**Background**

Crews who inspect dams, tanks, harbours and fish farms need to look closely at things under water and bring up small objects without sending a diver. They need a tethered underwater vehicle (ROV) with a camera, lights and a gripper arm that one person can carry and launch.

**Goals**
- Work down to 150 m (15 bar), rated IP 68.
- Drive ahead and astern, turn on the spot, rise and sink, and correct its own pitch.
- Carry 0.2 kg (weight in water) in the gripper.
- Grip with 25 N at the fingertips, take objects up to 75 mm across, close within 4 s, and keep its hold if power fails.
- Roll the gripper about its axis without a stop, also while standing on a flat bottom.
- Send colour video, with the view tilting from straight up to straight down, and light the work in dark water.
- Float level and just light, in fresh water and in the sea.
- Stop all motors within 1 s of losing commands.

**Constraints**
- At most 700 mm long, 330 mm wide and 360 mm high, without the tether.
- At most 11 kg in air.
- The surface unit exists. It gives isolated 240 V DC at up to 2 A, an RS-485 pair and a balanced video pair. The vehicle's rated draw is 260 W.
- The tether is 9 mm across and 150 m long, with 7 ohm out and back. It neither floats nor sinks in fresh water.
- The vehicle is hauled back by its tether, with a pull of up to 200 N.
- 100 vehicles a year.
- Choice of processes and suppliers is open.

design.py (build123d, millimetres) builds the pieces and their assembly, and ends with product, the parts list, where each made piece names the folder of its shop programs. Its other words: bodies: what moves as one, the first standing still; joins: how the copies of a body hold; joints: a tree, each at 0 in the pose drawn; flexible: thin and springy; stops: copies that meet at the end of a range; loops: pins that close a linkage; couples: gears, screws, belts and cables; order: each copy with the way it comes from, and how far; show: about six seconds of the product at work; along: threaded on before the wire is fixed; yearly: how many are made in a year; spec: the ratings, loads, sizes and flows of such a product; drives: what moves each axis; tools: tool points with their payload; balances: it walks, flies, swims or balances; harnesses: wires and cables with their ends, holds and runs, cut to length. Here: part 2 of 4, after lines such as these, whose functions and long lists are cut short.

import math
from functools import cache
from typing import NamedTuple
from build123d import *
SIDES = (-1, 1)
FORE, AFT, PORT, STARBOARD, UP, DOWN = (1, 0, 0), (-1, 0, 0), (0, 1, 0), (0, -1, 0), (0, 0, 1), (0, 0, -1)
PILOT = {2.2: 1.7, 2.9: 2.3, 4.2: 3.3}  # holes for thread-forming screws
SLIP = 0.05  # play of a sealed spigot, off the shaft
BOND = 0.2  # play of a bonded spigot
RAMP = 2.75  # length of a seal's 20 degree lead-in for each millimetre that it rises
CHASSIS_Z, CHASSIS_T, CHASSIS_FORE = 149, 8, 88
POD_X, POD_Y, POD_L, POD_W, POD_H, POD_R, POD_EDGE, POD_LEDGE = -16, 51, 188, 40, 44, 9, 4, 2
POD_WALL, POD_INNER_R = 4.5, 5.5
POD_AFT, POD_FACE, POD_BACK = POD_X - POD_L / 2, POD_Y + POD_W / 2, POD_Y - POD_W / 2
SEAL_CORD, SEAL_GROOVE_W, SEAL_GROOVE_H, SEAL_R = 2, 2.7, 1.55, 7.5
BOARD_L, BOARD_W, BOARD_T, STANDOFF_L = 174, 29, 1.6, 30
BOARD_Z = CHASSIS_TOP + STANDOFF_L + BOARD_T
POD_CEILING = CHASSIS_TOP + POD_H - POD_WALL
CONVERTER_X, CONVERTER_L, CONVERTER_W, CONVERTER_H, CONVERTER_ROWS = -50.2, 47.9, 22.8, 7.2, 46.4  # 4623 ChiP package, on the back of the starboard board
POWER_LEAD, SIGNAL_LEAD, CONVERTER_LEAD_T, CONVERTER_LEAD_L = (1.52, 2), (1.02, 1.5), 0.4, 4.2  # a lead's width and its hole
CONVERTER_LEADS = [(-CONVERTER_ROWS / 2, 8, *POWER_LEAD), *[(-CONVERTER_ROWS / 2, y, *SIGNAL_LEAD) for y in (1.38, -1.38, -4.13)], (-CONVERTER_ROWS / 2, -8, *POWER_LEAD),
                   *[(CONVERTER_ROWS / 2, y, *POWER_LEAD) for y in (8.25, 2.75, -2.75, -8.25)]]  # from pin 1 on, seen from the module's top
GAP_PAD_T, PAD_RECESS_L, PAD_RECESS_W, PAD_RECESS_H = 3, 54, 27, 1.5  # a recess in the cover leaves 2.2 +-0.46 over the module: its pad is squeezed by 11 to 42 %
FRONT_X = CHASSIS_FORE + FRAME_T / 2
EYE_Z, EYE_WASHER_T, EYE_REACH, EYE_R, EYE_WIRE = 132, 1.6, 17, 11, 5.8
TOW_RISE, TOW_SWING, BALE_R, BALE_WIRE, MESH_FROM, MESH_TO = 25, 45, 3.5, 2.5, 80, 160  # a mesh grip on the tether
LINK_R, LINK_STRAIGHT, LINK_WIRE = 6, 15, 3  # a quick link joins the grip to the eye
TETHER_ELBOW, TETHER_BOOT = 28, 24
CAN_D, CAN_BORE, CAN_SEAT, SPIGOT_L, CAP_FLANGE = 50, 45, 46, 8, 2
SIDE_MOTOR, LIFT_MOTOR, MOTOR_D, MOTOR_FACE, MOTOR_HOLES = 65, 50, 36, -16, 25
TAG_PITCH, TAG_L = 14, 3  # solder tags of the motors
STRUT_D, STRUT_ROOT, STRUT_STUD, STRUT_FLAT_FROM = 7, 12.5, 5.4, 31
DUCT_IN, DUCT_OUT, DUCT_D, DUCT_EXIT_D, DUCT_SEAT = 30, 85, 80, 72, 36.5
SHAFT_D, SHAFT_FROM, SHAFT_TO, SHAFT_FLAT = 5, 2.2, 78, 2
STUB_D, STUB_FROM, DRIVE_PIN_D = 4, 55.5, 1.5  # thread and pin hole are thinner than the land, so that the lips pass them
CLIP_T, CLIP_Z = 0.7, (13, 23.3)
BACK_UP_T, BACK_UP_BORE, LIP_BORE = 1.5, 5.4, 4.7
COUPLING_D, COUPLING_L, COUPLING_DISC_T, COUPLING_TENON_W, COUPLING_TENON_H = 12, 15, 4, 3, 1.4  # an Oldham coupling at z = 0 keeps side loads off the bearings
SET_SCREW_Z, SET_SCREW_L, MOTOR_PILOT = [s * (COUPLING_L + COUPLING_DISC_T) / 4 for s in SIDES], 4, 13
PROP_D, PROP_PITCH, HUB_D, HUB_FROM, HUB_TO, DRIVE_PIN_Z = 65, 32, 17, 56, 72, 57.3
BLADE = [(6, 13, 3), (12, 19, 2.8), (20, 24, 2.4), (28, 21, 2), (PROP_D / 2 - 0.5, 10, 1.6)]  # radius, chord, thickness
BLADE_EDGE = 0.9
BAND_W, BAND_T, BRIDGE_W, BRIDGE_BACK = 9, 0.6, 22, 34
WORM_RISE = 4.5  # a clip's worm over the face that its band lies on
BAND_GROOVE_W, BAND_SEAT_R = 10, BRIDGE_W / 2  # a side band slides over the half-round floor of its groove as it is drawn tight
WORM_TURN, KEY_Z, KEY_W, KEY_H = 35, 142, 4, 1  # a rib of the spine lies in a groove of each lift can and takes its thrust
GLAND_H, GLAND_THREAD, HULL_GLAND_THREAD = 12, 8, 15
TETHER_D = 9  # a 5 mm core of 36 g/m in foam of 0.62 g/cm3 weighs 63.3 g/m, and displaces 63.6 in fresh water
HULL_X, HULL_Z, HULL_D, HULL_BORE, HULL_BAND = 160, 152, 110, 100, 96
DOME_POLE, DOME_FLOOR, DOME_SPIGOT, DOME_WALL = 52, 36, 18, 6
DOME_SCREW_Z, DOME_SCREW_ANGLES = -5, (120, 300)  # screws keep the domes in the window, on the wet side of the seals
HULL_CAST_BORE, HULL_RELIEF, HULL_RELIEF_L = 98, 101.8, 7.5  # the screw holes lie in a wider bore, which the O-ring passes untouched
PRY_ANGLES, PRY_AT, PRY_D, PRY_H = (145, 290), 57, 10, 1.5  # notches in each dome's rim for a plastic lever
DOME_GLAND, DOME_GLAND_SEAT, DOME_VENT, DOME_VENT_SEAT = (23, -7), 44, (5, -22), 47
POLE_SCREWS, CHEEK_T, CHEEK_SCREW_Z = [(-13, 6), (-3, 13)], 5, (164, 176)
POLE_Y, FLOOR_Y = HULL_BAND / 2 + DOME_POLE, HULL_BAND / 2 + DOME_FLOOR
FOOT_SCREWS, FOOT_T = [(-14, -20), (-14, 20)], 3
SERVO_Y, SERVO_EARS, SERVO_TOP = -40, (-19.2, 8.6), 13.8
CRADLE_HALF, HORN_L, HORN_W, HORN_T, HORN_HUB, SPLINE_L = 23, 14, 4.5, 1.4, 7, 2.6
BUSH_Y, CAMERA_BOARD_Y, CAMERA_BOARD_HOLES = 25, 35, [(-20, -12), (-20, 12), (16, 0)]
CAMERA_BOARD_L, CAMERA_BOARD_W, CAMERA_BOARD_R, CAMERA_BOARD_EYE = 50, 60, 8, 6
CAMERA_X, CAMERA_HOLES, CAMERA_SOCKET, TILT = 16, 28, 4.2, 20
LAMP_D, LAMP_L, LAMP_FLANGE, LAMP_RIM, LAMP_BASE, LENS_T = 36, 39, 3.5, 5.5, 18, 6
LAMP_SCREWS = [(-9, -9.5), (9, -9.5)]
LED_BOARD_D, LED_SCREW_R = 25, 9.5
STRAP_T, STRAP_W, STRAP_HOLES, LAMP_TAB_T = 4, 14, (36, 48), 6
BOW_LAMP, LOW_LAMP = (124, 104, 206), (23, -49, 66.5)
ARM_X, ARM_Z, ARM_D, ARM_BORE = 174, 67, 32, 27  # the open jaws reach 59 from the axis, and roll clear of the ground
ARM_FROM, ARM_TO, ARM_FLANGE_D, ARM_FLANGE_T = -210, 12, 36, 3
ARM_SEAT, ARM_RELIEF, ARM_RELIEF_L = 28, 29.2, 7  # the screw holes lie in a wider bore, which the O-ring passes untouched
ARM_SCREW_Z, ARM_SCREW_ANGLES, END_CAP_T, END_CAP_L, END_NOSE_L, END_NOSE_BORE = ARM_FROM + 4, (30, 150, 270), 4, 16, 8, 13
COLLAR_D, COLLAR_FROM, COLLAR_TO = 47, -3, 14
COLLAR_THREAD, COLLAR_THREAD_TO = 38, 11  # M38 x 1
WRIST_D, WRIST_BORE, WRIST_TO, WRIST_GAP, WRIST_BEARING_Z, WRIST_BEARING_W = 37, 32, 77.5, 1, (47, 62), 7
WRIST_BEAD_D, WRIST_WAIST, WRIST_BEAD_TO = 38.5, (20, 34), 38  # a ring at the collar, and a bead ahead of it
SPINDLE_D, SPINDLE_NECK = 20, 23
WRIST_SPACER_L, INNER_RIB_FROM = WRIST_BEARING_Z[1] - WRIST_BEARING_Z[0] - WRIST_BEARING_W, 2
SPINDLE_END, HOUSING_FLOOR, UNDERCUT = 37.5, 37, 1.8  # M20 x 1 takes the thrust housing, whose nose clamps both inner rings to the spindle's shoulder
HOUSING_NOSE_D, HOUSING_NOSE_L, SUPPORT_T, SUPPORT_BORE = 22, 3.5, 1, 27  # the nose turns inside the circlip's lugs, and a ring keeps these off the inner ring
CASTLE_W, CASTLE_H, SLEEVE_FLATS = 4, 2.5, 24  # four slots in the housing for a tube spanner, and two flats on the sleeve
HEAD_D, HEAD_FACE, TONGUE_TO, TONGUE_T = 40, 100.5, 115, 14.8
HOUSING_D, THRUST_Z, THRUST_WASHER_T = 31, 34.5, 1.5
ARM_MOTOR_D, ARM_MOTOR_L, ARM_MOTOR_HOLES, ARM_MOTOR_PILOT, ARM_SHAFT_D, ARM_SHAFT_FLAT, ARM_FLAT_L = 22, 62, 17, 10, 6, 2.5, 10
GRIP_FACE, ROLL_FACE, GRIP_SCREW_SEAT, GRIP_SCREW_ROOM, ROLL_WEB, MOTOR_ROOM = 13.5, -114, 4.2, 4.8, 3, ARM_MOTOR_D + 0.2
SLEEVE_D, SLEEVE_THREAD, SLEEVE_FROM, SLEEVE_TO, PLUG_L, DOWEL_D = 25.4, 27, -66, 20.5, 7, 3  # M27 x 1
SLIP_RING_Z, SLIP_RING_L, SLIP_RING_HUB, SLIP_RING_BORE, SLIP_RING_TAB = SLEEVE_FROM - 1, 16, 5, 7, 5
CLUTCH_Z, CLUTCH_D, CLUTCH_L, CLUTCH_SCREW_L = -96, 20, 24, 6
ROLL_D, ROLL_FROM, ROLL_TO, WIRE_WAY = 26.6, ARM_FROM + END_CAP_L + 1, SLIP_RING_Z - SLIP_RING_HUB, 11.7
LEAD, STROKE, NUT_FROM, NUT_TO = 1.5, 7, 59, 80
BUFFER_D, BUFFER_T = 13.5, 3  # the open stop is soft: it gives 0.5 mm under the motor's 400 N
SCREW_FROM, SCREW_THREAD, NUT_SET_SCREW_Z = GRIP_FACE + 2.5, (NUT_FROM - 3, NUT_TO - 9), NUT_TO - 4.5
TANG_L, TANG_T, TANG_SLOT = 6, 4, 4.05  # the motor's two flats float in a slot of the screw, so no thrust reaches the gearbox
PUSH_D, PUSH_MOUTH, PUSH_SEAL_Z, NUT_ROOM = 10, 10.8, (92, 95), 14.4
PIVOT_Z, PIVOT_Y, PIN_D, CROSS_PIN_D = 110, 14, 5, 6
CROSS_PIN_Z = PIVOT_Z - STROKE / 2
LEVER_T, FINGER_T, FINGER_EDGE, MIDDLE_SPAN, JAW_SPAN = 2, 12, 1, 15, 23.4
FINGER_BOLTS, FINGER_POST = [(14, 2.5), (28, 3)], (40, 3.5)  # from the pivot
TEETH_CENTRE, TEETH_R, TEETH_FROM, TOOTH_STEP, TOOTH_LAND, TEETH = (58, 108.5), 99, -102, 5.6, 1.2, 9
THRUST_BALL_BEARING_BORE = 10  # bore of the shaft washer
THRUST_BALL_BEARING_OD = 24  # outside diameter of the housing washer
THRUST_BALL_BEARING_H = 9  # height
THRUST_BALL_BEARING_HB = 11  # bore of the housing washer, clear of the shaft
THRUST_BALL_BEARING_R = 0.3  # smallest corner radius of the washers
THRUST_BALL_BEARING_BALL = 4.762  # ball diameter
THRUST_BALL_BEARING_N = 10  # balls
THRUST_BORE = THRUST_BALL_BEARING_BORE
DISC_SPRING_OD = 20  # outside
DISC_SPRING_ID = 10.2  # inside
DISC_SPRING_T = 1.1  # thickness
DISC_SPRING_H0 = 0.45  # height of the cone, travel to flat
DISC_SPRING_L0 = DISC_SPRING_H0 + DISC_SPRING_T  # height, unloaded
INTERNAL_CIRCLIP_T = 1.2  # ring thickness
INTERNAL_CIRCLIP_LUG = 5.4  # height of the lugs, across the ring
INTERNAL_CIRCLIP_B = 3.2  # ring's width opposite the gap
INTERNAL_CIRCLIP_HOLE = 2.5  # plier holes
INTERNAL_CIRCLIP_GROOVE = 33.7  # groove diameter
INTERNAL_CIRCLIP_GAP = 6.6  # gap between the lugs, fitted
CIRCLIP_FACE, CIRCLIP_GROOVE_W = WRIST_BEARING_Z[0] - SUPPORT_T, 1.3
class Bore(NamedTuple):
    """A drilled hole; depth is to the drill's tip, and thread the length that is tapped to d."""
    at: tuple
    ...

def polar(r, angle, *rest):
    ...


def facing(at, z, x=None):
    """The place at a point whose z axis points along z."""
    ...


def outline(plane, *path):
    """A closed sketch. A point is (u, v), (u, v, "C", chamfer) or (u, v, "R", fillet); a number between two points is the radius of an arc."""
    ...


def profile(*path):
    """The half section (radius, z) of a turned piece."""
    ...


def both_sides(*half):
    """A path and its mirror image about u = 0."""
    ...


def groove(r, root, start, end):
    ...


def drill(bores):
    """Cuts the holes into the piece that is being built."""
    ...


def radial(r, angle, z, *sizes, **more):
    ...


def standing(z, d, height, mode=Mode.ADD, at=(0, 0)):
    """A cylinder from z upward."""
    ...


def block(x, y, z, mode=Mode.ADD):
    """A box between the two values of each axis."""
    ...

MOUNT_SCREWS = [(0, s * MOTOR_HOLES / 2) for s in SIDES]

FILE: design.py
@cache
def make_duct_strut():  # z counts from the thruster's axis; the tip is domed to the duct's bore
    r, stud = STRUT_D / 2, STRUT_ROOT - STRUT_STUD
    with BuildPart() as strut:
        revolve(profile((0, stud), (2, stud, "C", 0.5), *groove(2, 1.5, STRUT_ROOT - 1.2, STRUT_ROOT)[:3], (r, STRUT_ROOT), (r, math.sqrt(DUCT_SEAT ** 2 - r ** 2)), -DUCT_SEAT, (0, DUCT_SEAT)), Axis.Z)
        drill([Bore((0, 0, DUCT_SEAT), DOWN, 3, 10.5, 8)])
    return strut.part


@cache
def make_right_propeller():
    middle = (HUB_FROM + HUB_TO) / 2
    with BuildPart() as blade:
        for r, chord, thick in BLADE:
            with BuildSketch(Plane((r, 0, middle), x_dir=(0, 2 * math.pi * r, PROP_PITCH), z_dir=FORE)):
                with BuildLine():
                    for s in SIDES:
                        ThreePointArc((s * chord / 2, s * BLADE_EDGE / 2), (0, s * thick / 2), (-s * chord / 2, s * BLADE_EDGE / 2))
                        Line((-s * chord / 2, s * BLADE_EDGE / 2), (-s * chord / 2, -s * BLADE_EDGE / 2))
                make_face()
        loft()
    with BuildPart() as propeller:
        revolve(profile((0, HUB_FROM), (HUB_D / 2, HUB_FROM), (HUB_D / 2, HUB_TO, "R", 2), (0, HUB_TO)), Axis.Z)
        with PolarLocations(0, 3, 60):
            add(blade.part)
        standing(HUB_FROM, STUB_D + 0.2, HUB_TO - HUB_FROM, Mode.SUBTRACT)
        block((-6.5, 6.5), [s * (DRIVE_PIN_D / 2 + 0.1) for s in SIDES], (HUB_FROM, DRIVE_PIN_Z + DRIVE_PIN_D / 2), Mode.SUBTRACT)  # the drive pin is captive in this slot
    return propeller.part


@cache
def make_left_propeller():
    with BuildPart() as propeller:
        mirror(make_right_propeller(), Plane.XZ)
    return propeller.part


# ---------------------------------------------------------------- camera hull
HULL_GROOVE, HULL_GROOVE_H = (-15, -11), 2.3  # for 3 mm cord


def on_dome(side, point, depth):
    """A place (x, z) on the hull in the coordinates of a dome, whose z points outboard."""
    return point[0], -side * point[1], depth


def dome_bores(side):
    bores = [Bore(on_dome(side, p, DOME_POLE), DOWN, 4, 13, 10.2) for p in POLE_SCREWS]
    bores += [radial(HULL_RELIEF / 2, -side * a, DOME_SCREW_Z, PILOT[2.2], 6.5) for a in DOME_SCREW_ANGLES]
    if side < 0:
        bores += [Bore(on_dome(side, DOME_GLAND, DOME_GLAND_SEAT), DOWN, 10.2, 16), Bore(on_dome(side, DOME_VENT, DOME_VENT_SEAT), DOWN, 4, 16, 13)]
        bores += [Bore(on_dome(side, p, DOME_FLOOR), UP, PILOT[2.9], 8.5) for p in FOOT_SCREWS]
    return bores


DOME_SPOT_FACES = [(on_dome(-1, DOME_GLAND, DOME_GLAND_SEAT), 20), (on_dome(-1, DOME_VENT, DOME_VENT_SEAT), 10)]
WINDOW_BORES = [radial(HULL_D / 2, a, s * (HULL_BAND / 2 + DOME_SCREW_Z), 2.6, 7) for s in SIDES for a in DOME_SCREW_ANGLES]


@cache
def make_dome(side):
    r, inner, mouth, spigot = HULL_D / 2, HULL_D / 2 - DOME_WALL, HULL_BORE / 2 - 7.5, HULL_BORE / 2 - 0.1
    shoulder = (HULL_RELIEF / 2 - 0.1, 0), (HULL_RELIEF / 2 - 0.1, -HULL_RELIEF_L), (spigot, -HULL_RELIEF_L - 1)
    rise = lambda radius, other: math.sqrt(radius ** 2 - other ** 2)
    with BuildPart() as dome:
        revolve(profile((0, DOME_POLE), (rise(r, DOME_POLE), DOME_POLE), r, (r, 0), *shoulder, *groove(spigot, HULL_BORE / 2 - HULL_GROOVE_H, *HULL_GROOVE[::-1]), (spigot, -DOME_SPIGOT, "C", 1),
                        (mouth, -DOME_SPIGOT, "C", 0.5), (mouth, rise(inner, mouth)), -inner, (rise(inner, DOME_FLOOR), DOME_FLOOR), (0, DOME_FLOOR)), Axis.Z)
        for (x, y, z), d in DOME_SPOT_FACES if side < 0 else []:
            standing(z, d, DOME_POLE - z, Mode.SUBTRACT, (x, y))
        for a in PRY_ANGLES:
            standing(0, PRY_D, PRY_H, Mode.SUBTRACT, polar(PRY_AT, -side * a))
        drill(dome_bores(side))
    return dome.part


def make_starboard_dome():
    return make_dome(-1)


def make_port_dome():
    return make_dome(1)


@cache
def make_hull_window():
    end, relief, seat, cast = HULL_BAND / 2, HULL_RELIEF / 2, HULL_BORE / 2, HULL_CAST_BORE / 2
    mouth = ((HULL_D / 2, end), (relief, end, "C", 0.3), (relief, end - HULL_RELIEF_L), (seat, end - HULL_RELIEF_L - RAMP * (relief - seat)),
             (seat, end - DOME_SPIGOT - 0.5), (cast, end - DOME_SPIGOT - 1.5))
    with BuildPart() as window:
        revolve(profile(*mouth, *[(r, -z, *edge) for r, z, *edge in reversed(mouth)]), Axis.Z)
        drill(WINDOW_BORES)
    return window.part


@cache
def make_port_cheek():  # its origin is the hull's centre
    back, lamp, lamp_y, lamp_z = CHASSIS_FORE - HULL_X, BOW_LAMP[0] - HULL_X, BOW_LAMP[1], BOW_LAMP[2] - HULL_Z
    face, low, high = POLE_Y + CHEEK_T, 7, 29
    with BuildPart() as cheek:
        extrude(outline(Plane.XZ.offset(-POLE_Y), (-22, high), (-22, 7), -17, (-5, -10), -17, (12, 7), (12, high, "R", 6)), CHEEK_T, dir=PORT)
        arm = ((-22, POLE_Y), (-22, face), (lamp, face, "R", 8), (back + 10, POD_FACE + CHEEK_T), (back, POD_FACE + CHEEK_T), (back, POD_FACE), (back + 13, POD_FACE), (lamp + 3, POLE_Y))
        extrude(outline(Plane.XY.offset(low), *arm), high - low, dir=UP)
        tab = (lamp_y - 7, high - 8), (lamp_y - 2, high - 8), (lamp_y + 13, lamp_z - 14, "R", 4), (lamp_y + 13, lamp_z - 5, "R", 2), (lamp_y - 13, lamp_z - 5, "R", 2), (lamp_y - 13, lamp_z - 16)
        extrude(outline(Plane.YZ.offset(lamp), *tab), LAMP_TAB_T, dir=AFT)
        with Locations(facing((lamp, lamp_y, lamp_z), FORE)):
            Cylinder(9, 3 * LAMP_TAB_T, mode=Mode.SUBTRACT)
        drill([Bore((lamp, lamp_y + y, lamp_z + z), AFT, 3.4, LAMP_TAB_T + 2) for y, z in LAMP_SCREWS])
        drill([Bore((x, face, z), STARBOARD, 4.5, 8) for x, z in POLE_SCREWS])
        drill([Bore((POLE_SCREWS[0][0], face, z), STARBOARD, 3, 8) for z in (13, 19, 25)])
        drill([Bore((FRONT_X - HULL_X, POD_FACE, z - HULL_Z), PORT, 4.5, 8) for z in CHEEK_SCREW_Z])
    return cheek.part


@cache
def make_starboard_cheek():
    with BuildPart() as cheek:
        mirror(make_port_cheek(), Plane.XZ)
    return cheek.part


@cache
def make_camera_frame():  # stands on the floor of the starboard dome
    wall, far = SERVO_Y + 2.5, BUSH_Y + 4.5
    with BuildPart() as frame:
        block((-28, -24), (-FLOOR_Y, far), (-14, 14))
        extrude(outline(Plane.XZ.offset(FLOOR_Y), (-28, -14), (-18, -25, "R", 3), (-9, -25, "R", 4), (-9, 25, "R", 4), (-18, 25, "R", 3), (-28, 14)), FOOT_T, dir=PORT)
        for s in SIDES:
            extrude(outline(Plane.XY.offset(s * 12.5), (-24, -FLOOR_Y), (-9, -FLOOR_Y), (-17, wall), (-24, wall)), 1.5, both=True)  # ribs
        block((-24, 13), (wall, wall + 4), (-14, 14))
        block((-17, 6.4), (wall, wall + 4), (-6.4, 6.4), Mode.SUBTRACT)  # window for the servo
        block((-5, 5), (wall, wall + 4), (0, 14), Mode.SUBTRACT)  # the horn's hub comes in here
        extrude(outline(Plane.XZ.offset(-BUSH_Y), (-28, -16), (-14, -16), (20, -6, "R", 4), (20, 6, "R", 4), (-14, 16), (-28, 16)), far - BUSH_Y, dir=PORT)
        with Locations(*[facing((x, (far + CAMERA_BOARD_Y) / 2, z), PORT) for x, z in CAMERA_BOARD_HOLES]):
            Cylinder(2.75, CAMERA_BOARD_Y - far)
        drill([Bore((0, BUSH_Y, 0), PORT, 10 + BOND, 9), Bore((SERVO_EARS[0], -FLOOR_Y, 0), PORT, 8, 7)])
        drill([Bore((x, -FLOOR_Y, z), PORT, 3.2, 5) for x, z in FOOT_SCREWS])
        drill([Bore((x, wall, 0), PORT, PILOT[2.2], 6) for x in SERVO_EARS])
        drill([Bore((x, CAMERA_BOARD_Y, z), STARBOARD, PILOT[2.2], 7) for x, z in CAMERA_BOARD_HOLES])
    return frame.part


CAMERA_SCREWS = [(s * CAMERA_HOLES / 2, t * CAMERA_HOLES / 2) for s in SIDES for t in SIDES]


@cache
def make_camera_cradle():
    with BuildPart() as cradle:
        extrude(outline(Plane.XZ, (CAMERA_X, -17), (CAMERA_X, 17), (CAMERA_X - 5, 17), (-7, 6, "R", 5), (-7, -6, "R", 5), (CAMERA_X - 5, -17)), CRADLE_HALF, both=True)
        block((-8, CAMERA_X - 5), (-20, 20), (-18, 18), Mode.SUBTRACT)
        block((0, CAMERA_X), (-11, 11), (-11, 11), Mode.SUBTRACT)
        for s in SIDES:  # the arm of the servo's horn lies between these ribs
            block((5, HORN_L), (-CRADLE_HALF - HORN_T, -CRADLE_HALF), (s * (HORN_W / 2 + 0.15), s * (HORN_W / 2 + 3)))
        with Locations(facing((0, 0, 0), PORT)):
            standing(CRADLE_HALF, 7.7, 9)  # hollow trunnion
            standing(-CRADLE_HALF, 2.2, 4, Mode.SUBTRACT)
            standing(19, 5, 14, Mode.SUBTRACT)
        drill([Bore((CAMERA_X, y, z), AFT, PILOT[2.2], 7) for y, z in CAMERA_SCREWS])
    return cradle.part


@cache
def make_camera_board():
    with BuildPart() as board:
        with BuildSketch():
            RectangleRounded(CAMERA_BOARD_L, CAMERA_BOARD_W, CAMERA_BOARD_R)
            Circle(CAMERA_BOARD_EYE / 2, mode=Mode.SUBTRACT)
            with Locations(*CAMERA_BOARD_HOLES):
                Circle(1.35, mode=Mode.SUBTRACT)
        extrude(amount=BOARD_T)
    return board.part


# ---------------------------------------------------------------- lamps
LAMP_BORES = [*[Bore((x, y, 0), UP, 3, 6.5, 4.8) for x, y in LAMP_SCREWS], *[Bore((s * LED_SCREW_R, 0, LAMP_BASE), DOWN, 2, 7, 5.2) for s in SIDES]]
STRAP_BORES = [*[Bore((x, y, STRAP_T), DOWN, 3.4, STRAP_T + 2) for x, y in LAMP_SCREWS], *[Bore((0, -h, STRAP_T), DOWN, 4.5, STRAP_T + 2) for h in STRAP_HOLES]]


@cache
def make_lamp_base():  # M30 x 1 outside, M10 x 1 inside
    with BuildPart() as base:
        revolve(profile((5, 0), (LAMP_D / 2, 0, "C", 0.8), (LAMP_D / 2, LAMP_FLANGE), (15.5, LAMP_FLANGE), *groove(15.5, 14.3, 7.5, 9.5)[:3], (15, 9.5), (15, LAMP_BASE, "C", 0.7), (5, LAMP_BASE)), Axis.Z)
        drill(LAMP_BORES)
    return base.part


@cache
def make_lamp_lens():
    with BuildPart() as glass:
        revolve(profile((0, LAMP_L), (LAMP_D / 2, LAMP_L, "R", 2.5), (LAMP_D / 2, LAMP_RIM), (15.6, LAMP_RIM), (15.6, 8.5), (15, 8.5), *groove(15, 15.2, 15.5, LAMP_BASE)[:3],
                        (13, LAMP_BASE), (13, LAMP_L - LENS_T), (0, LAMP_L - LENS_T)), Axis.Z)
    return glass.part


@cache
def make_lamp_board():
    with BuildPart() as board:
        with BuildSketch():
            Circle(LED_BOARD_D / 2)
            with PolarLocations(LED_SCREW_R, 2):
                Circle(1.1, mode=Mode.SUBTRACT)
        extrude(amount=BOARD_T)
    return board.part


@cache
def make_lamp_strap():
    half = (13, -5, "R", 2), (13, -13, "R", 3), (STRAP_W / 2, -20, "R", 5), (STRAP_W / 2, -STRAP_HOLES[1] - 6, "R", 3)
    with BuildPart() as strap:
        extrude(outline(Plane.XY, *both_sides(*half)), STRAP_T, dir=UP)
        Hole(9)
        drill(STRAP_BORES)
    return strap.part


# ---------------------------------------------------------------- arm
ARM_SEAL_Z, COLLAR_SEAL_Z, KEY_PIN_Z, PLUG_PIN_Z = ARM_FROM + 10, 8, ARM_FROM + END_CAP_L + END_NOSE_L / 2, SLEEVE_FROM + PLUG_L / 2
CLUTCH_SCREW_Z = [CLUTCH_Z - s * CLUTCH_L / 4 for s in SIDES]
ARM_MOTOR_SCREWS = [polar(ARM_MOTOR_HOLES / 2, 45 + 90 * k) for k in range(4)]


def tag_windows(d, face):
    """Two holes through which a motor's tags are soldered."""
    return [radial(d / 2, a, face - ARM_MOTOR_L - TAG_L, 9, 7) for a in (0, 180)]


def motor_screw_holes(face, wall):
    return [Bore((x, y, face + wall), DOWN, 2.7, wall + 1.5) for x, y in ARM_MOTOR_SCREWS]


ARM_TUBE_BORES = [radial(ARM_D / 2, a, ARM_SCREW_Z, 3.4, 4) for a in ARM_SCREW_ANGLES]
END_CAP_BORES = [*[radial(ARM_RELIEF / 2, a, ARM_SCREW_Z, 3, 7.2, 5.4) for a in ARM_SCREW_ANGLES], radial(MOTOR_ROOM / 2, 90, KEY_PIN_Z, DOWEL_D, 8, ream=True)]
PLUG_PIN_BORE = radial(SLEEVE_D / 2, 90, PLUG_PIN_Z, DOWEL_D, SLEEVE_D + 2, ream=True)
SLEEVE_BORES = [PLUG_PIN_BORE, *tag_windows(SLEEVE_D, GRIP_FACE)]
PLUG_WAYS = [Bore((s * TAG_PITCH / 2, 0, SLEEVE_FROM + PLUG_L), DOWN, 3, PLUG_L + 3) for s in SIDES]
ROLL_BORES = [*tag_windows(ROLL_D, ROLL_FACE), *[radial(ROLL_D / 2, 0, z, 5, 5) for z in CLUTCH_SCREW_Z]]
NUT_BORES = [radial(7, 90, NUT_SET_SCREW_Z, 3, 5.5, 3.8)]
PIVOT_BORES = [Bore((s * PIVOT_Y, TONGUE_T / 2, PIVOT_Z), STARBOARD, PIN_D, TONGUE_T + 3, ream=True) for s in SIDES]
PUSH_BORES = [radial(PUSH_D / 2, 90, CROSS_PIN_Z, CROSS_PIN_D, PUSH_D + 3, ream=True), radial(4, 90, NUT_SET_SCREW_Z, 3.1, 2.2)]
WRIST_SHOULDER, WRIST_SEAL_Z, OPEN_STOP = WRIST_BEARING_Z[1] + WRIST_BEARING_W, 72, NUT_TO + BUFFER_T + STROKE


@cache
def make_arm_tube():
    r, bore, seat, relief, spigot, ramp = ARM_D / 2, ARM_BORE / 2, ARM_SEAT / 2, ARM_RELIEF / 2, (WRIST_BORE - SLIP) / 2, ARM_FROM + ARM_RELIEF_L
    flange = ((r, 0), (ARM_FLANGE_D / 2, 0), (ARM_FLANGE_D / 2, ARM_FLANGE_T), (spigot, ARM_FLANGE_T),
              *groove(spigot, WRIST_BORE / 2 - 1.15, COLLAR_SEAL_Z - 1, COLLAR_SEAL_Z + 1), (spigot, ARM_TO, "C", 0.6))
    inside = (bore, ARM_TO), (bore, ARM_FROM + END_CAP_L + 2), (seat, ARM_FROM + END_CAP_L + 1), (seat, ramp + RAMP * (relief - seat)), (relief, ramp), (relief, ARM_FROM, "C", 0.3)
    with BuildPart() as tube:
        revolve(profile((r, ARM_FROM), *flange, *inside), Axis.Z)
        drill(ARM_TUBE_BORES)
    return tube.part


@cache
def make_arm_end_cap():  # its nose centres the roll housing, and a dowel in it takes the roll motor's torque
    back, step, end, shoulder, spigot, nose = ARM_FROM - END_CAP_T, ARM_FROM + ARM_RELIEF_L, ARM_FROM + END_CAP_L, ARM_RELIEF / 2 - SLIP, (ARM_SEAT - SLIP) / 2, MOTOR_ROOM / 2 - SLIP
    with BuildPart() as cap:
        revolve(profile((5, back), (ARM_D / 2, back, "C", 1), (ARM_D / 2, ARM_FROM), (shoulder, ARM_FROM), (shoulder, step), (spigot, step + 0.6),
                        *groove(spigot, ARM_SEAT / 2 - SEAL_GROOVE_H, ARM_SEAL_Z, ARM_SEAL_Z + SEAL_GROOVE_W), (spigot, end, "C", 0.6), (nose, end), (nose, end + END_NOSE_L, "C", 1),
                        (END_NOSE_BORE / 2, end + END_NOSE_L), (END_NOSE_BORE / 2, ARM_SEAL_Z), (5, ARM_SEAL_Z)), Axis.Z)
        drill(END_CAP_BORES)
    return cap.part


@cache
def make_arm_collar():  # a union nut: it draws the wrist tube onto the arm tube's flange, and nothing inside turns with it
    r, hole = COLLAR_THREAD / 2, ARM_D / 2 + 0.1
    inside = (r + 0.4, COLLAR_TO, "C", 0.3), (r + 0.4, COLLAR_THREAD_TO), (r, COLLAR_THREAD_TO), *groove(r, r + 0.2, UNDERCUT, 0)[:3], (hole, 0, "C", 0.4), (hole, COLLAR_FROM)
    with BuildPart() as collar:
        revolve(profile((COLLAR_D / 2, COLLAR_FROM, "C", 2.5), (COLLAR_D / 2, COLLAR_TO, "C", 1), *inside), Axis.Z)
    return collar.part


@cache
def make_wrist_tube():
    r, crest, bore, bead, seal, lead = WRIST_D / 2, COLLAR_THREAD / 2, WRIST_BORE / 2, WRIST_BEAD_D / 2, SPINDLE_NECK / 2, 0.5
    outside = ((crest, ARM_FLANGE_T, "C", 0.6), *groove(crest, crest - 0.7, COLLAR_THREAD_TO, COLLAR_THREAD_TO + 2)[:3], (bead, COLLAR_THREAD_TO + 2),
               *groove(bead, r, *WRIST_WAIST), (bead, WRIST_BEAD_TO - 1), (r, WRIST_BEAD_TO), (r, WRIST_TO, "C", 0.4))
    inside = ((seal + lead, WRIST_TO), (seal, WRIST_TO - RAMP * lead), (seal, WRIST_SHOULDER + 0.5), (15, WRIST_SHOULDER + 0.5), (15, WRIST_SHOULDER), (bore, WRIST_SHOULDER),
              *groove(bore, INTERNAL_CIRCLIP_GROOVE / 2, CIRCLIP_FACE, CIRCLIP_FACE - CIRCLIP_GROOVE_W), (bore, ARM_FLANGE_T + RAMP * lead), (bore + lead, ARM_FLANGE_T))
    with BuildPart() as tube:
        revolve(profile(*outside, *inside), Axis.Z)
    return tube.part


@cache
def make_bearing_spacer():  # between the outer rings
    with BuildPart() as spacer:
        standing(0, WRIST_BORE - 0.1, WRIST_SPACER_L)
        Hole(14.75)
    return spacer.part


@cache
def make_inner_spacer():  # between the inner rings; its rib keeps it in line until the spindle is in
    hole, land, rib, start, end = SPINDLE_D / 2 + SLIP, 11.75, 14.25, INNER_RIB_FROM, WRIST_SPACER_L - INNER_RIB_FROM
    with BuildPart() as spacer:
        revolve(profile((hole, 0, "C", 0.3), (land, 0), (land, start), (rib, start), (rib, end), (land, end), (land, WRIST_SPACER_L), (hole, WRIST_SPACER_L, "C", 0.3)), Axis.Z)
    return spacer.part


@cache
def make_support_ring():
    with BuildPart() as ring:
        standing(0, WRIST_BORE - 0.2, SUPPORT_T)
        Hole(SUPPORT_BORE / 2)
    return ring.part


def jaw_head_blank():
    r, ring, neck, stop, land = SPINDLE_D / 2, WRIST_BEARING_Z[0], WRIST_TO + WRIST_GAP, OPEN_STOP, SPINDLE_NECK / 2 - SLIP
    outside = ((r, SPINDLE_END, "C", 0.6), *groove(r, r - 0.7, ring - UNDERCUT, ring), (r, WRIST_SHOULDER), (land, WRIST_SHOULDER),
               *groove(land, land - 1.7, WRIST_SEAL_Z, WRIST_SEAL_Z + SEAL_GROOVE_W), (land, neck), (HEAD_D / 2, neck, "C", 0.8), (HEAD_D / 2, TONGUE_TO, "C", 2.5))
    inside = (PUSH_D / 2, TONGUE_TO), (PUSH_D / 2, stop + 0.7), (PUSH_MOUTH / 2, stop), (NUT_ROOM / 2, stop), (NUT_ROOM / 2, SPINDLE_END, "C", 0.3)
    with BuildPart() as blank:
        revolve(profile(*outside, *inside), Axis.Z)
    return blank.part

@cache
def make_jaw_head():  # one piece with the wrist's spindle
    with BuildPart() as head:
        add(jaw_head_blank())
        for s in SIDES:
            block((-HEAD_D, HEAD_D), (s * TONGUE_T / 2, s * HEAD_D), (HEAD_FACE, TONGUE_TO), Mode.SUBTRACT)
        with BuildSketch(Plane.XZ):  # the cross pin runs here and keeps the rod from turning
            SlotCenterPoint((0, TONGUE_TO), (0, CROSS_PIN_Z), CROSS_PIN_D + 0.1)
        extrude(amount=TONGUE_T, both=True, mode=Mode.SUBTRACT)
        drill(PIVOT_BORES)
    return head.part


@cache
def make_thrust_housing():  # spindle and grip sleeve are set in it at 10 N m, over four times what the clutch passes, and come undone cold
    rear, front, nose, room, hole = SLEEVE_THREAD / 2, SPINDLE_D / 2, WRIST_BEARING_Z[0], THRUST_BALL_BEARING_OD / 2 + 0.5, THRUST_BORE / 2
    outside = (HOUSING_D / 2, GRIP_FACE, "C", 0.3), (HOUSING_D / 2, nose - HOUSING_NOSE_L, "C", 1), (HOUSING_NOSE_D / 2, nose - HOUSING_NOSE_L), (HOUSING_NOSE_D / 2, nose)
    inside = ((front, nose), *groove(front, front + 0.2, HOUSING_FLOOR + UNDERCUT, HOUSING_FLOOR)[:3], (hole, HOUSING_FLOOR), (hole, THRUST_Z), (room, THRUST_Z), (room, SLEEVE_TO),
              *groove(rear, rear + 0.2, SLEEVE_TO, SLEEVE_TO - UNDERCUT)[1:], (rear, GRIP_FACE))
    with BuildPart() as housing:
        revolve(profile(*outside, *inside), Axis.Z)
        with PolarLocations(0, 2, 0, 180):  # the spanner comes over the grip sleeve
            block((-HOUSING_D, HOUSING_D), (-CASTLE_W / 2, CASTLE_W / 2), (GRIP_FACE, GRIP_FACE + CASTLE_H), Mode.SUBTRACT)
    return housing.part


@cache
def make_grip_sleeve():  # carries the grip motor round with the wrist
    r, room, pilot = SLEEVE_D / 2, MOTOR_ROOM / 2, ARM_MOTOR_PILOT / 2
    with BuildPart() as sleeve:
        revolve(profile((r, SLEEVE_FROM), (r, GRIP_FACE), (SLEEVE_THREAD / 2, GRIP_FACE, "C", 0.5), (SLEEVE_THREAD / 2, SLEEVE_TO, "C", 0.5), (pilot, SLEEVE_TO), (pilot, GRIP_FACE),
                        (room, GRIP_FACE), (room, SLEEVE_FROM, "C", 0.3)), Axis.Z)
        for at in ARM_MOTOR_SCREWS:
            standing(GRIP_FACE + GRIP_SCREW_SEAT, GRIP_SCREW_ROOM, SLEEVE_TO - GRIP_FACE, Mode.SUBTRACT, at)
        for s in SIDES:  # the plug backs the flats
            block((s * SLEEVE_FLATS / 2, s * SLEEVE_D), (-r, r), (SLEEVE_FROM, SLEEVE_FROM + PLUG_L), Mode.SUBTRACT)
        drill(SLEEVE_BORES + motor_screw_holes(GRIP_FACE, SLEEVE_TO - GRIP_FACE))
    return sleeve.part


def sleeve_plug_blank():
    r, ring, end, step = ARM_SHAFT_D / 2, SLIP_RING_BORE / 2 - 0.02, CLUTCH_Z + 1, SLIP_RING_Z - SLIP_RING_L
    with BuildPart() as blank:
        revolve(profile((0, end), (r - 0.01, end, "C", 0.4), (r - 0.01, step), (ring, step + 0.5), (ring, SLIP_RING_Z), (SLEEVE_D / 2, SLIP_RING_Z), (SLEEVE_D / 2, SLEEVE_FROM),
                        ((MOTOR_ROOM - SLIP) / 2, SLEEVE_FROM), ((MOTOR_ROOM - SLIP) / 2, SLEEVE_FROM + PLUG_L, "C", 0.5), (0, SLEEVE_FROM + PLUG_L)), Axis.Z)
    return blank.part


@cache
def make_sleeve_plug():  # its stub carries the slip ring and is driven by the clutch
    r, end = ARM_SHAFT_D / 2, CLUTCH_Z + 1
    with BuildPart() as plug:
        add(sleeve_plug_blank())
        block((ARM_SHAFT_FLAT, r), (-r, r), (end, end + ARM_FLAT_L), Mode.SUBTRACT)
        drill([PLUG_PIN_BORE, *PLUG_WAYS])
    return plug.part


ROLL_SLOTS = [(ROLL_FROM - 2, ROLL_FACE - ARM_MOTOR_L + 6), (SLIP_RING_Z - SLIP_RING_L + 1, ROLL_TO + 2)]  # for the key and the wires; for the slip ring's tab
ROLL_SLOT_W = DOWEL_D + 0.1


@cache
def make_roll_housing():  # holds the roll motor and shields the wires from the clutch
    r, room, pilot, web = ROLL_D / 2, MOTOR_ROOM / 2, ARM_MOTOR_PILOT / 2, ROLL_FACE + ROLL_WEB
    with BuildPart() as housing:
        revolve(profile((r, ROLL_FROM, "C", 0.6), (r, ROLL_TO, "C", 0.3), (room, ROLL_TO, "C", 0.5), (room, web), (pilot, web), (pilot, ROLL_FACE), (room, ROLL_FACE), (room, ROLL_FROM, "C", 0.5)), Axis.Z)
        block((-ROLL_SLOT_W / 2, ROLL_SLOT_W / 2), (WIRE_WAY, r), (ROLL_FROM, ROLL_TO), Mode.SUBTRACT)
        with BuildSketch(Plane.XZ):
            for start, end in ROLL_SLOTS:
                SlotCenterPoint((0, (start + end) / 2), (0, end), ROLL_SLOT_W)
        extrude(amount=-r, mode=Mode.SUBTRACT)
        drill(ROLL_BORES + motor_screw_holes(ROLL_FACE, ROLL_WEB))
    return housing.part


SCREW_COLLAR = (SLEEVE_TO + THRUST_WASHER_T + 0.1, THRUST_Z - THRUST_BALL_BEARING_H - DISC_SPRING_L0)


def lead_screw_blank():
    journal, (back, front), (start, end) = (THRUST_BORE - SLIP) / 2, SCREW_COLLAR, SCREW_THREAD
    with BuildPart() as blank:
        revolve(profile((0, SCREW_FROM), (journal, SCREW_FROM, "C", 0.5), (journal, back), (9, back), (9, front), (journal, front),
                        (journal, start - 3, "C", 0.5), *groove(4, 3, start - 3, start)[1:], (4, end, "C", 0.8), (0, end)), Axis.Z)
    return blank.part


@cache
def make_lead_screw():  # the grip pulls its collar onto the disc spring and the ball bearing, and the water pushes it onto the washer
    with BuildPart() as screw:
        add(lead_screw_blank())
        block((-TANG_SLOT / 2, TANG_SLOT / 2), (-THRUST_BORE, THRUST_BORE), (SCREW_FROM, SCREW_FROM + TANG_L), Mode.SUBTRACT)
    return screw.part


@cache
def make_lead_nut():
    with BuildPart() as nut:
        revolve(profile((4, NUT_FROM), (7, NUT_FROM, "C", 0.5), (7, NUT_TO, "C", 0.5), (4, NUT_TO)), Axis.Z)
        drill(NUT_BORES)
    return nut.part


@cache
def make_push_rod():
    r, end = (PUSH_D - SLIP) / 2, CROSS_PIN_Z + 5.5
    seals = [p for z in PUSH_SEAL_Z for p in groove(r, PUSH_D / 2 - 1.2, z - 1, z + 1)]
    with BuildPart() as rod:
        revolve(profile((0, NUT_TO - 8), (4, NUT_TO - 8, "C", 0.5), *groove(4, 3, NUT_TO - 1.5, NUT_TO)[:3], (r, NUT_TO), *seals, (r, end, "C", 0.8), (0, end)), Axis.Z)
        drill(PUSH_BORES)
    return rod.part


LEVER_ANGLE = math.degrees(math.atan2(PIVOT_Y, -STROKE / 2))
LEVER_BORES = [Bore((0, 0, LEVER_T), DOWN, PIN_D, LEVER_T + 3, ream=True)]


@cache
def make_jaw_lever():
    with BuildPart() as lever:
        with BuildSketch():
            Circle(6)
            SlotCenterPoint(polar(PIVOT_Y / 2 + 0.5, LEVER_ANGLE), polar(PIVOT_Y + 0.7, LEVER_ANGLE), 11)
            SlotCenterPoint((15.5, 2.5), (27.5, 3), 14)
            Polygon((0, 0), (12, 8), (0, 16), align=None)
            SlotCenterPoint(polar(PIVOT_Y + 0.2, LEVER_ANGLE), polar(PIVOT_Y + 0.7, LEVER_ANGLE), CROSS_PIN_D + 0.2, mode=Mode.SUBTRACT)
            with Locations(*FINGER_BOLTS):
                Circle(1.6, mode=Mode.SUBTRACT)
        extrude(amount=LEVER_T)
        drill(LEVER_BORES)
    return lever.part


def finger_bores(outer):
    return [Bore((x, y, FINGER_T), DOWN, 3.2, FINGER_T + 1.5) for x, y in FINGER_BOLTS + [FINGER_POST] * outer]


@cache
def make_finger(outer):
    on_teeth = lambda a: tuple(c + v for c, v in zip(TEETH_CENTRE, polar(TEETH_R, a)))
    teeth = [p for k in reversed(range(TEETH)) for p in (4.6, on_teeth(TEETH_FROM + k * TOOTH_STEP + TOOTH_LAND), on_teeth(TEETH_FROM + k * TOOTH_STEP))]
    tip = (-172, (129, 24.5, "R", 2.5), (124, 31, "R", 3)) if outer else (-160, (124, 24, "R", 4), (121, 32, "R", 2))
    with BuildPart() as finger:
        extrude(outline(Plane.XY, (7, -4.5, "R", 2), (33, -4.5), *tip, (113.5, 29, "R", 2), 6, *teeth[2:], (7, 12, "R", 2)), FINGER_T, dir=UP)
        fillet(finger.edges().filter_by(Plane.XY), FINGER_EDGE)
        drill(finger_bores(outer))
    return finger.part


def make_outer_finger():
    return make_finger(outer=True)


def make_middle_finger():
    return make_finger(outer=False)


@cache
def make_finger_post():  # tapped M3 from both ends
    with BuildPart() as post:
        revolve(profile((1.5, 0), (5, 0, "C", 0.3), (5, JAW_SPAN, "C", 0.3), (1.5, JAW_SPAN)), Axis.Z)
    return post.part


@cache
def make_pin(d):
    r, head, clip = d / 2 - 0.02, d / 2 + 1, -JAW_SPAN - 0.1
    with BuildPart() as pin:
        revolve(profile((0, 1.5), (head, 1.5, "C", 0.5), (head, 0), (r, 0), *groove(r, 2, clip, clip - CLIP_T - 0.05), (r, clip - 2.5, "C", 0.4), (0, clip - 2.5)), Axis.Z)  # groove for DIN 6799, size 4
    return pin.part


def make_jaw_pin():
    return make_pin(PIN_D)


def make_cross_pin():
    return make_pin(CROSS_PIN_D)


# ---------------------------------------------------------------- bought parts
def hexagon(across, z, height, mode=Mode.ADD):
    extrude(outline(Plane.XY.offset(z), *[polar(across / math.sqrt(3), 60 * k) for k in range(6)]), height, dir=UP, mode=mode)


@cache
def make_cap_screw(d, length):
    head = {2: 3.8, 2.5: 4.5, 3: 5.5}[d]
    with BuildPart() as screw:
        revolve(profile((0, -length), (d / 2, -length, "C", 0.12 * d), (d / 2, 0), (head / 2, 0), (head / 2, d, "C", 0.1 * d), (0, d)), Axis.Z)
        hexagon(0.8 * d, 0.45 * d, d, Mode.SUBTRACT)
    return screw.part


@cache
def make_button_screw(d, length):
    rim = 5.25 if d == 6 else 0.95 * d
    with BuildPart() as screw:
        revolve(profile((0, -length), (d / 2, -length, "C", 0.12 * d), (d / 2, 0), (rim, 0), (rim, 0.08 * d), -1.1 * d, (0.4 * d, 0.55 * d), (0, 0.55 * d)), Axis.Z)
        hexagon(0.62 * d, 0.2 * d, d, Mode.SUBTRACT)
    return screw.part


@cache
def make_countersunk_screw(d, length):
    with BuildPart() as screw:
        revolve(profile((0, -length), (d / 2, -length, "C", 0.1 * d), (d / 2, -0.62 * d), (1.12 * d, 0), (0, 0)), Axis.Z)
        hexagon(0.62 * d, -0.45 * d, d, Mode.SUBTRACT)
    return screw.part


@cache
def make_tapping_screw(d, length):
    with BuildPart() as screw:
        revolve(profile((0, -length), (0.1 * d, -length), (d / 2, 0.8 * d - length), (d / 2, 0), (0.95 * d, 0), (0.95 * d, 0.48 * d), (0.62 * d, 0.83 * d), (0, 0.83 * d)), Axis.Z)
        hexagon(0.7 * d, 0.4 * d, d, Mode.SUBTRACT)
    return screw.part


@cache
def make_set_screw(d=3, length=SET_SCREW_L):
    with BuildPart() as screw:
        revolve(profile((0, -length), (d / 2, -length, "C", 0.12 * d), (d / 2, 0), (0, 0)), Axis.Z)
        hexagon(d / 2, -0.4 * d, d, Mode.SUBTRACT)
    return screw.part


@cache
def make_lock_nut():
    across, body, height = 5.5, 2.4, 4
    with BuildPart() as nut:
        hexagon(across, 0, body)
        revolve(profile((0, body), (0.47 * across, body), (0.4 * across, height), (0, height)), Axis.Z)
        Hole(1.5)
    return nut.part


@cache
def make_dome_nut():
    with BuildPart() as nut:
        hexagon(7, 0, 3.2)
        revolve(profile((0, 3.2), (3.3, 3.2), (3.3, 6.3), -3.3, (0, 9.6)), Axis.Z)
        standing(0, STUB_D, 6.5, Mode.SUBTRACT)
    return nut.part


@cache
def make_nut(d):
    across, height = {6: (10, 5.2), 10: (16, 5)}[d]
    with BuildPart() as nut:
        hexagon(across, 0, height)
        revolve(profile((d / 2, 0), (0.49 * across, 0), (0.49 * across + height / 2, height / 2), (0.49 * across, height), (d / 2, height)), Axis.Z, mode=Mode.INTERSECT)
    return nut.part


@cache
def make_eye_nut():
    with BuildPart() as nut:
        revolve(profile((0, 0), (8.5, 0), (8.5, 2.5), (5, 8.5), (0, 8.5)), Axis.Z)
        with Locations(facing((0, 0, EYE_REACH), PORT, UP)):
            Torus(EYE_R, EYE_WIRE / 2)
        standing(0, 6, 12, Mode.SUBTRACT)
    return nut.part


@cache
def make_round(d, bore, length):
    """A rod, pin, washer, insert or bearing ring from z = 0."""
    with BuildPart() as part:
        standing(0, d, length)
        if bore:
            Hole(bore / 2)
    return part.part


@cache
def make_e_clip():
    with BuildPart() as clip:
        standing(0, 9, CLIP_T)
        Hole(2)
        block((0, 9), (-1.7, 1.7), (0, CLIP_T), Mode.SUBTRACT)
    return clip.part


@cache
def make_internal_circlip_ring():
    outer = INTERNAL_CIRCLIP_GROOVE / 2  # it presses on the groove's floor
    reach, across = outer - INTERNAL_CIRCLIP_LUG + INTERNAL_CIRCLIP_HOLE, INTERNAL_CIRCLIP_GAP / 2 + INTERNAL_CIRCLIP_HOLE  # a plier hole from the middle of the ring, and of the gap
    turn = math.asin(across / reach)
    with BuildPart() as ring:
        with BuildSketch() as flat:
            Circle(outer + INTERNAL_CIRCLIP_B)
            with Locations((0, -0.2 * INTERNAL_CIRCLIP_B)):
                Circle(outer - 0.8 * INTERNAL_CIRCLIP_B, mode=Mode.SUBTRACT)  # off centre: the ring thins towards its lugs
            with Locations(Location((0, 0, 0), (0, 0, math.degrees(turn)))):
                with Locations((-INTERNAL_CIRCLIP_GAP / 4, -outer)):
                    Rectangle(2 * INTERNAL_CIRCLIP_HOLE + INTERNAL_CIRCLIP_GAP / 2, 2 * INTERNAL_CIRCLIP_LUG)
            mirror(about=Plane.YZ)
            Circle(outer, mode=Mode.INTERSECT)
            Rectangle(INTERNAL_CIRCLIP_GAP, 2 * outer, align=(Align.CENTER, Align.MAX), mode=Mode.SUBTRACT)
            fillet(flat.vertices(), 0.2 * INTERNAL_CIRCLIP_B)
            with Locations(*[(side * across, -reach * math.cos(turn)) for side in SIDES]):
                Circle(INTERNAL_CIRCLIP_HOLE / 2, mode=Mode.SUBTRACT)  # for the pliers
        extrude(amount=INTERNAL_CIRCLIP_T)
    return ring.part


@cache
def make_o_ring(bore, cord):
    with BuildPart() as ring:
        Torus((bore + cord) / 2, cord / 2)
    return ring.part


@cache
def make_pod_seal():
    with BuildSketch() as track:
        RectangleRounded(POD_L - POD_WALL, POD_W - POD_WALL, SEAL_R)
    with BuildPart() as seal:
        with BuildSketch(Plane.YZ):
            with Locations(((POD_W - POD_WALL) / 2, 0)):
                Circle(SEAL_CORD / 2)
        sweep(path=track.wire())
    return seal.part


@cache
def make_thermal_pad():
    with BuildPart() as pad:
        block((14, 77), (-5, 5), (0, POD_CEILING - BOARD_Z + 1))
    return pad.part


@cache
def make_converter():
    with BuildPart() as converter:
        block((-CONVERTER_L / 2, CONVERTER_L / 2), (-CONVERTER_W / 2, CONVERTER_W / 2), (0, CONVERTER_H))
        for x, y, width, _ in CONVERTER_LEADS:
            with Locations((x, y, -CONVERTER_LEAD_L / 2)):
                Box(CONVERTER_LEAD_T, width, CONVERTER_LEAD_L)
    return converter.part


@cache
def make_converter_pad():
    with BuildPart() as pad:
        block((-CONVERTER_L / 2, CONVERTER_L / 2), (-CONVERTER_W / 2, CONVERTER_W / 2), (CONVERTER_H, CONVERTER_H + GAP_PAD_T))
    return pad.part


@cache
def make_standoff():
    with BuildPart() as standoff:
        hexagon(5.5, 0, STANDOFF_L)
        standing(0, 3, -4)
        standing(STANDOFF_L, 3, -7, Mode.SUBTRACT)
    return standoff.part


@cache
def make_gland(cable, stem=GLAND_THREAD):
    with BuildPart() as gland:
        revolve(profile((0, -stem), (5, -stem, "C", 0.5), (5, 0), (6, 0), (6, GLAND_H, "R", 1.2), (0, GLAND_H)), Axis.Z)
        hexagon(13, 0, 4)
        Hole(cable / 2)
    return gland.part


@cache
def make_depth_sensor():
    with BuildPart() as sensor:
        standing(0, 10, -GLAND_THREAD)
        hexagon(13, 0, 9)
        standing(9, 4, -2, Mode.SUBTRACT)
    return sensor.part


def band_loop(t):
    """The outline of a band round a can and its seat, t out from both."""
    r = CAN_D / 2
    leave = math.degrees(math.atan2(BRIDGE_W / 2, -BRIDGE_BACK) - math.acos(r / math.hypot(BRIDGE_W / 2, BRIDGE_BACK)))
    return outline(Plane.XY, polar(r + t, leave), r + t, (r + t, 0), r + t, polar(r + t, -leave), (-BRIDGE_BACK - t, -BRIDGE_W / 2 - 0.6 * t), (-BRIDGE_BACK - t, BRIDGE_W / 2 + 0.6 * t))


def side_band_loop(t):
    """The outline of a band round a can and the half-round back of its cradle, t out from both."""
    r, back, centre = CAN_D / 2 + t, BAND_SEAT_R + t, BAND_SEAT_R - BRIDGE_BACK
    leave = math.degrees(math.acos((r - back) / centre))
    x, y = polar(back, leave)
    return outline(Plane.XY, polar(r, leave), r, (r, 0), r, polar(r, -leave), (centre + x, -y), back, (centre + x, y))


def worm_clip(loop, worm):
    """A band with its worm's housing on that plane; the hexagon head points along the plane's normal."""
    with BuildPart() as band:
        extrude(loop(BAND_T), BAND_W / 2, both=True)
        with BuildSketch(worm):
            RectangleRounded(BAND_W, 8.4, 2)
        extrude(amount=6, both=True)
        with BuildSketch(worm):
            RegularPolygon(3.5, 6, major_radius=False)
        extrude(amount=11)
        extrude(loop(0), BAND_W / 2, both=True, mode=Mode.SUBTRACT)
    return band.part


@cache
def make_side_band():  # its worm lies on the cradle's back, head down, and is set at 2 N m
    return worm_clip(side_band_loop, Plane((-BRIDGE_BACK - WORM_RISE, 0, 0), x_dir=UP, z_dir=PORT))


@cache
def make_lift_band():  # its worm lies on the can's free side
    return worm_clip(band_loop, Plane(polar(CAN_D / 2 + WORM_RISE, WORM_TURN, 0), x_dir=UP, z_dir=polar(1, WORM_TURN + 90, 0)))


@cache
def make_lip_seal(d, width):
    r, rim = LIP_BORE / 2, d / 2
    with BuildPart() as seal:
        revolve(profile((3, 0), (rim, 0, "C", 0.4), (rim, width), (rim - 1.2, width), (rim - 1.2, 1.7), (4, 1.7), (4, width - 0.4), (3.2, width - 0.4), (r, width - 1.4), (r, width - 1.8), (3, 1.7)), Axis.Z)
    return seal.part


@cache
def make_coupling_hub(side):
    face = side * COUPLING_DISC_T / 2
    with BuildPart() as hub:
        standing(face, COUPLING_D, side * COUPLING_L / 2 - face)
        with BuildSketch(Plane.XY.offset(face)):
            Circle(COUPLING_D / 2)
            Rectangle(2 * COUPLING_D, COUPLING_TENON_W, 45 * side, mode=Mode.INTERSECT)
        extrude(amount=-side * COUPLING_TENON_H)
        standing(0, SHAFT_D, side * COUPLING_L, Mode.SUBTRACT)
        drill([radial(COUPLING_D / 2, 0, side * SET_SCREW_Z[1], 3, COUPLING_D / 2)])
    return hub.part


@cache
def make_coupling_disc():
    with BuildPart() as disc:
        Cylinder(COUPLING_D / 2, COUPLING_DISC_T)
        for side in SIDES:
            with BuildSketch(Plane.XY.offset(side * COUPLING_DISC_T / 2)):
                Rectangle(2 * COUPLING_D, COUPLING_TENON_W, 45 * side)
            extrude(amount=-side * (COUPLING_TENON_H + 0.1), mode=Mode.SUBTRACT)
    return disc.part


@cache
def make_tether_socket():
    with BuildPart() as socket:
        revolve(profile((0, -GLAND_THREAD), (5, -GLAND_THREAD, "C", 0.5), (5, 0), (6, 0), (6, 15, "C", 0.5), (0, 15)), Axis.Z)
        hexagon(14, 0, 5)
    return socket.part


@cache
def make_tether_plug():  # it shares the socket's origin; the cable leaves along x
    with BuildPart() as plug:
        revolve(profile((6, 7), (8, 7, "C", 0.5), (8, 21, "C", 1), (6.5, 21), (6.5, TETHER_ELBOW + 8, "R", 1.4), (0, TETHER_ELBOW + 8), (0, 15), (6, 15)), Axis.Z)
        with Locations(facing((TETHER_BOOT / 2, 0, TETHER_ELBOW), FORE)):
            Cone(6, TETHER_D / 2 + 0.8, TETHER_BOOT)
    return plug.part


MESH_OFFSET = TETHER_D / 2 + 1.5


@cache
def make_tether_link():  # its origin lies in the eye's wire, and z runs along the pull
    middle = LINK_R + (LINK_STRAIGHT - LINK_WIRE - EYE_WIRE) / 2
    with BuildSketch(Plane.YZ) as track:
        with Locations((0, middle)):
            SlotCenterToCenter(LINK_STRAIGHT, 2 * LINK_R, 90)
    with BuildPart() as link:
        with BuildSketch(Plane.XY.offset(middle)):
            with Locations((0, LINK_R)):
                Circle(LINK_WIRE / 2)
        sweep(path=track.sketch.wire())
        with BuildSketch(Plane.XY.offset(middle)):  # the gate's nut
            with Locations((0, LINK_R)):
                RegularPolygon(3, 6)
        extrude(amount=5, both=True)
    return link.part


@cache
def make_tether_grip():  # its origin lies in the link's wire
    middle = BALE_R - (BALE_WIRE + LINK_WIRE) / 2
    with BuildPart() as grip:
        with Locations(facing((0, 0, middle), PORT, FORE)):
            Torus(BALE_R, BALE_WIRE / 2)
        standing(middle + BALE_R - 1, 5, 10)  # the bale's lock
        standing(middle + BALE_R, BALE_WIRE, MESH_FROM)
        standing(MESH_FROM, TETHER_D + 1.4, MESH_TO - MESH_FROM, at=(-MESH_OFFSET, 0))
        standing(MESH_FROM, TETHER_D, MESH_TO - MESH_FROM, Mode.SUBTRACT, (-MESH_OFFSET, 0))
    return grip.part


def solder_tags(z):
    for s in SIDES:
        block((s * TAG_PITCH / 2 - 0.25, s * TAG_PITCH / 2 + 0.25), (-1.4, 1.4), (z, z - TAG_L))


@cache
def make_thruster_motor(length):
    with BuildPart() as motor:
        revolve(profile((0, -length), (MOTOR_D / 2, -length, "C", 1), (MOTOR_D / 2, 0, "C", 1), (MOTOR_PILOT / 2 - 0.01, 0), (MOTOR_PILOT / 2 - 0.01, 3), (SHAFT_D / 2 + 0.02, 3), (SHAFT_D / 2 + 0.02, -10), (0, -10)), Axis.Z)
        for x, y in MOUNT_SCREWS:
            standing(0, 3, -4, Mode.SUBTRACT, (x, y))
        solder_tags(-length)
    return motor.part


@cache
def make_motor_shaft(d, sunk, length, flat):
    with BuildPart() as shaft:
        standing(-sunk, d, sunk + length)
        block((d / 2 - 0.5, d), (-d, d), (length - flat, length), Mode.SUBTRACT)
    return shaft.part


@cache
def make_arm_motor():
    r, pilot, hole = ARM_MOTOR_D / 2, ARM_MOTOR_PILOT / 2 - 0.01, ARM_SHAFT_D / 2 + 0.02
    with BuildPart() as motor:
        revolve(profile((0, -ARM_MOTOR_L), (r, -ARM_MOTOR_L, "C", 1), *groove(r, r - 0.4, -30.5, -30), (r, 0, "C", 0.4), (pilot, 0), (pilot, 2, "C", 0.3), (hole, 2), (hole, -8), (0, -8)), Axis.Z)
        for at in ARM_MOTOR_SCREWS:
            standing(0, 2.5, -4.5, Mode.SUBTRACT, at)
        solder_tags(-ARM_MOTOR_L)
    return motor.part


@cache
def make_grip_motor_shaft():
    end = SCREW_FROM + TANG_L - 0.5 - GRIP_FACE
    with BuildPart() as shaft:
        standing(-8, ARM_SHAFT_D, end + 8)
        for s in SIDES:
            block((s * TANG_T / 2, s * ARM_SHAFT_D), (-ARM_SHAFT_D, ARM_SHAFT_D), (end - TANG_L, end), Mode.SUBTRACT)
    return shaft.part


def thrust_ball_bearing_helper(bore, outside):
    with BuildPart() as washer:
        Cylinder(outside / 2, (THRUST_BALL_BEARING_H - 0.55 * THRUST_BALL_BEARING_BALL) / 2, align=(Align.CENTER, Align.CENTER, Align.MIN))
        Cylinder(bore / 2, THRUST_BALL_BEARING_H, mode=Mode.SUBTRACT)
        fillet(washer.edges().filter_by(GeomType.CIRCLE).group_by(Axis.Z)[0], THRUST_BALL_BEARING_R)
        with Locations((0, 0, THRUST_BALL_BEARING_H / 2 + 0.02 * THRUST_BALL_BEARING_BALL - 0.02)):
            Torus((THRUST_BALL_BEARING_BORE + THRUST_BALL_BEARING_OD) / 4, 0.52 * THRUST_BALL_BEARING_BALL, mode=Mode.SUBTRACT)  # the groove that the balls run in
    return washer.part


def make_thrust_ball_bearing_housing_washer():
    return thrust_ball_bearing_helper(THRUST_BALL_BEARING_HB, THRUST_BALL_BEARING_OD)


def make_thrust_ball_bearing_balls():
    with BuildPart() as balls:
        Cylinder((THRUST_BALL_BEARING_BORE + THRUST_BALL_BEARING_OD) / 4 + 0.58 * THRUST_BALL_BEARING_BALL, 0.35 * THRUST_BALL_BEARING_BALL)  # the cage
        Cylinder((THRUST_BALL_BEARING_BORE + THRUST_BALL_BEARING_OD) / 4 - 0.58 * THRUST_BALL_BEARING_BALL, THRUST_BALL_BEARING_H, mode=Mode.SUBTRACT)
        with PolarLocations((THRUST_BALL_BEARING_BORE + THRUST_BALL_BEARING_OD) / 4, THRUST_BALL_BEARING_N):
            Sphere(THRUST_BALL_BEARING_BALL / 2)
    return Pos(0, 0, THRUST_BALL_BEARING_H / 2) * balls.part


def make_thrust_ball_bearing_shaft_washer():
    return Location((0, 0, THRUST_BALL_BEARING_H), (180, 0, 0)) * thrust_ball_bearing_helper(THRUST_BALL_BEARING_BORE, THRUST_BALL_BEARING_OD - 0.2)


@cache
def make_disc_spring():
    with BuildPart() as disc:
        with BuildSketch(Plane.XZ):
            Polygon((DISC_SPRING_OD / 2, 0), (DISC_SPRING_OD / 2, DISC_SPRING_T), (DISC_SPRING_ID / 2, DISC_SPRING_L0), (DISC_SPRING_ID / 2, DISC_SPRING_H0), align=None)
            fillet(vertices(), 0.12 * DISC_SPRING_T)
        revolve(axis=Axis.Z)
    return disc.part


@cache
def make_slip_ring_rotor():
    with BuildPart() as rotor:
        standing(0, 18, 0.2 - SLIP_RING_HUB)
        standing(0, 11, -SLIP_RING_L)
        Hole(SLIP_RING_BORE / 2)
        drill([radial(9, 90, -SLIP_RING_HUB / 2, 3, 8)])
    return rotor.part


@cache
def make_slip_ring_stator():
    with BuildPart() as stator:
        standing(-SLIP_RING_HUB, ARM_MOTOR_D, SLIP_RING_HUB - SLIP_RING_L)
        block((-DOWEL_D / 2, DOWEL_D / 2), (0, ROLL_D / 2 - 0.1), (-SLIP_RING_HUB, -SLIP_RING_HUB - SLIP_RING_TAB))  # the tab holds it still and bears the terminals
        Hole(5.53)
    return stator.part
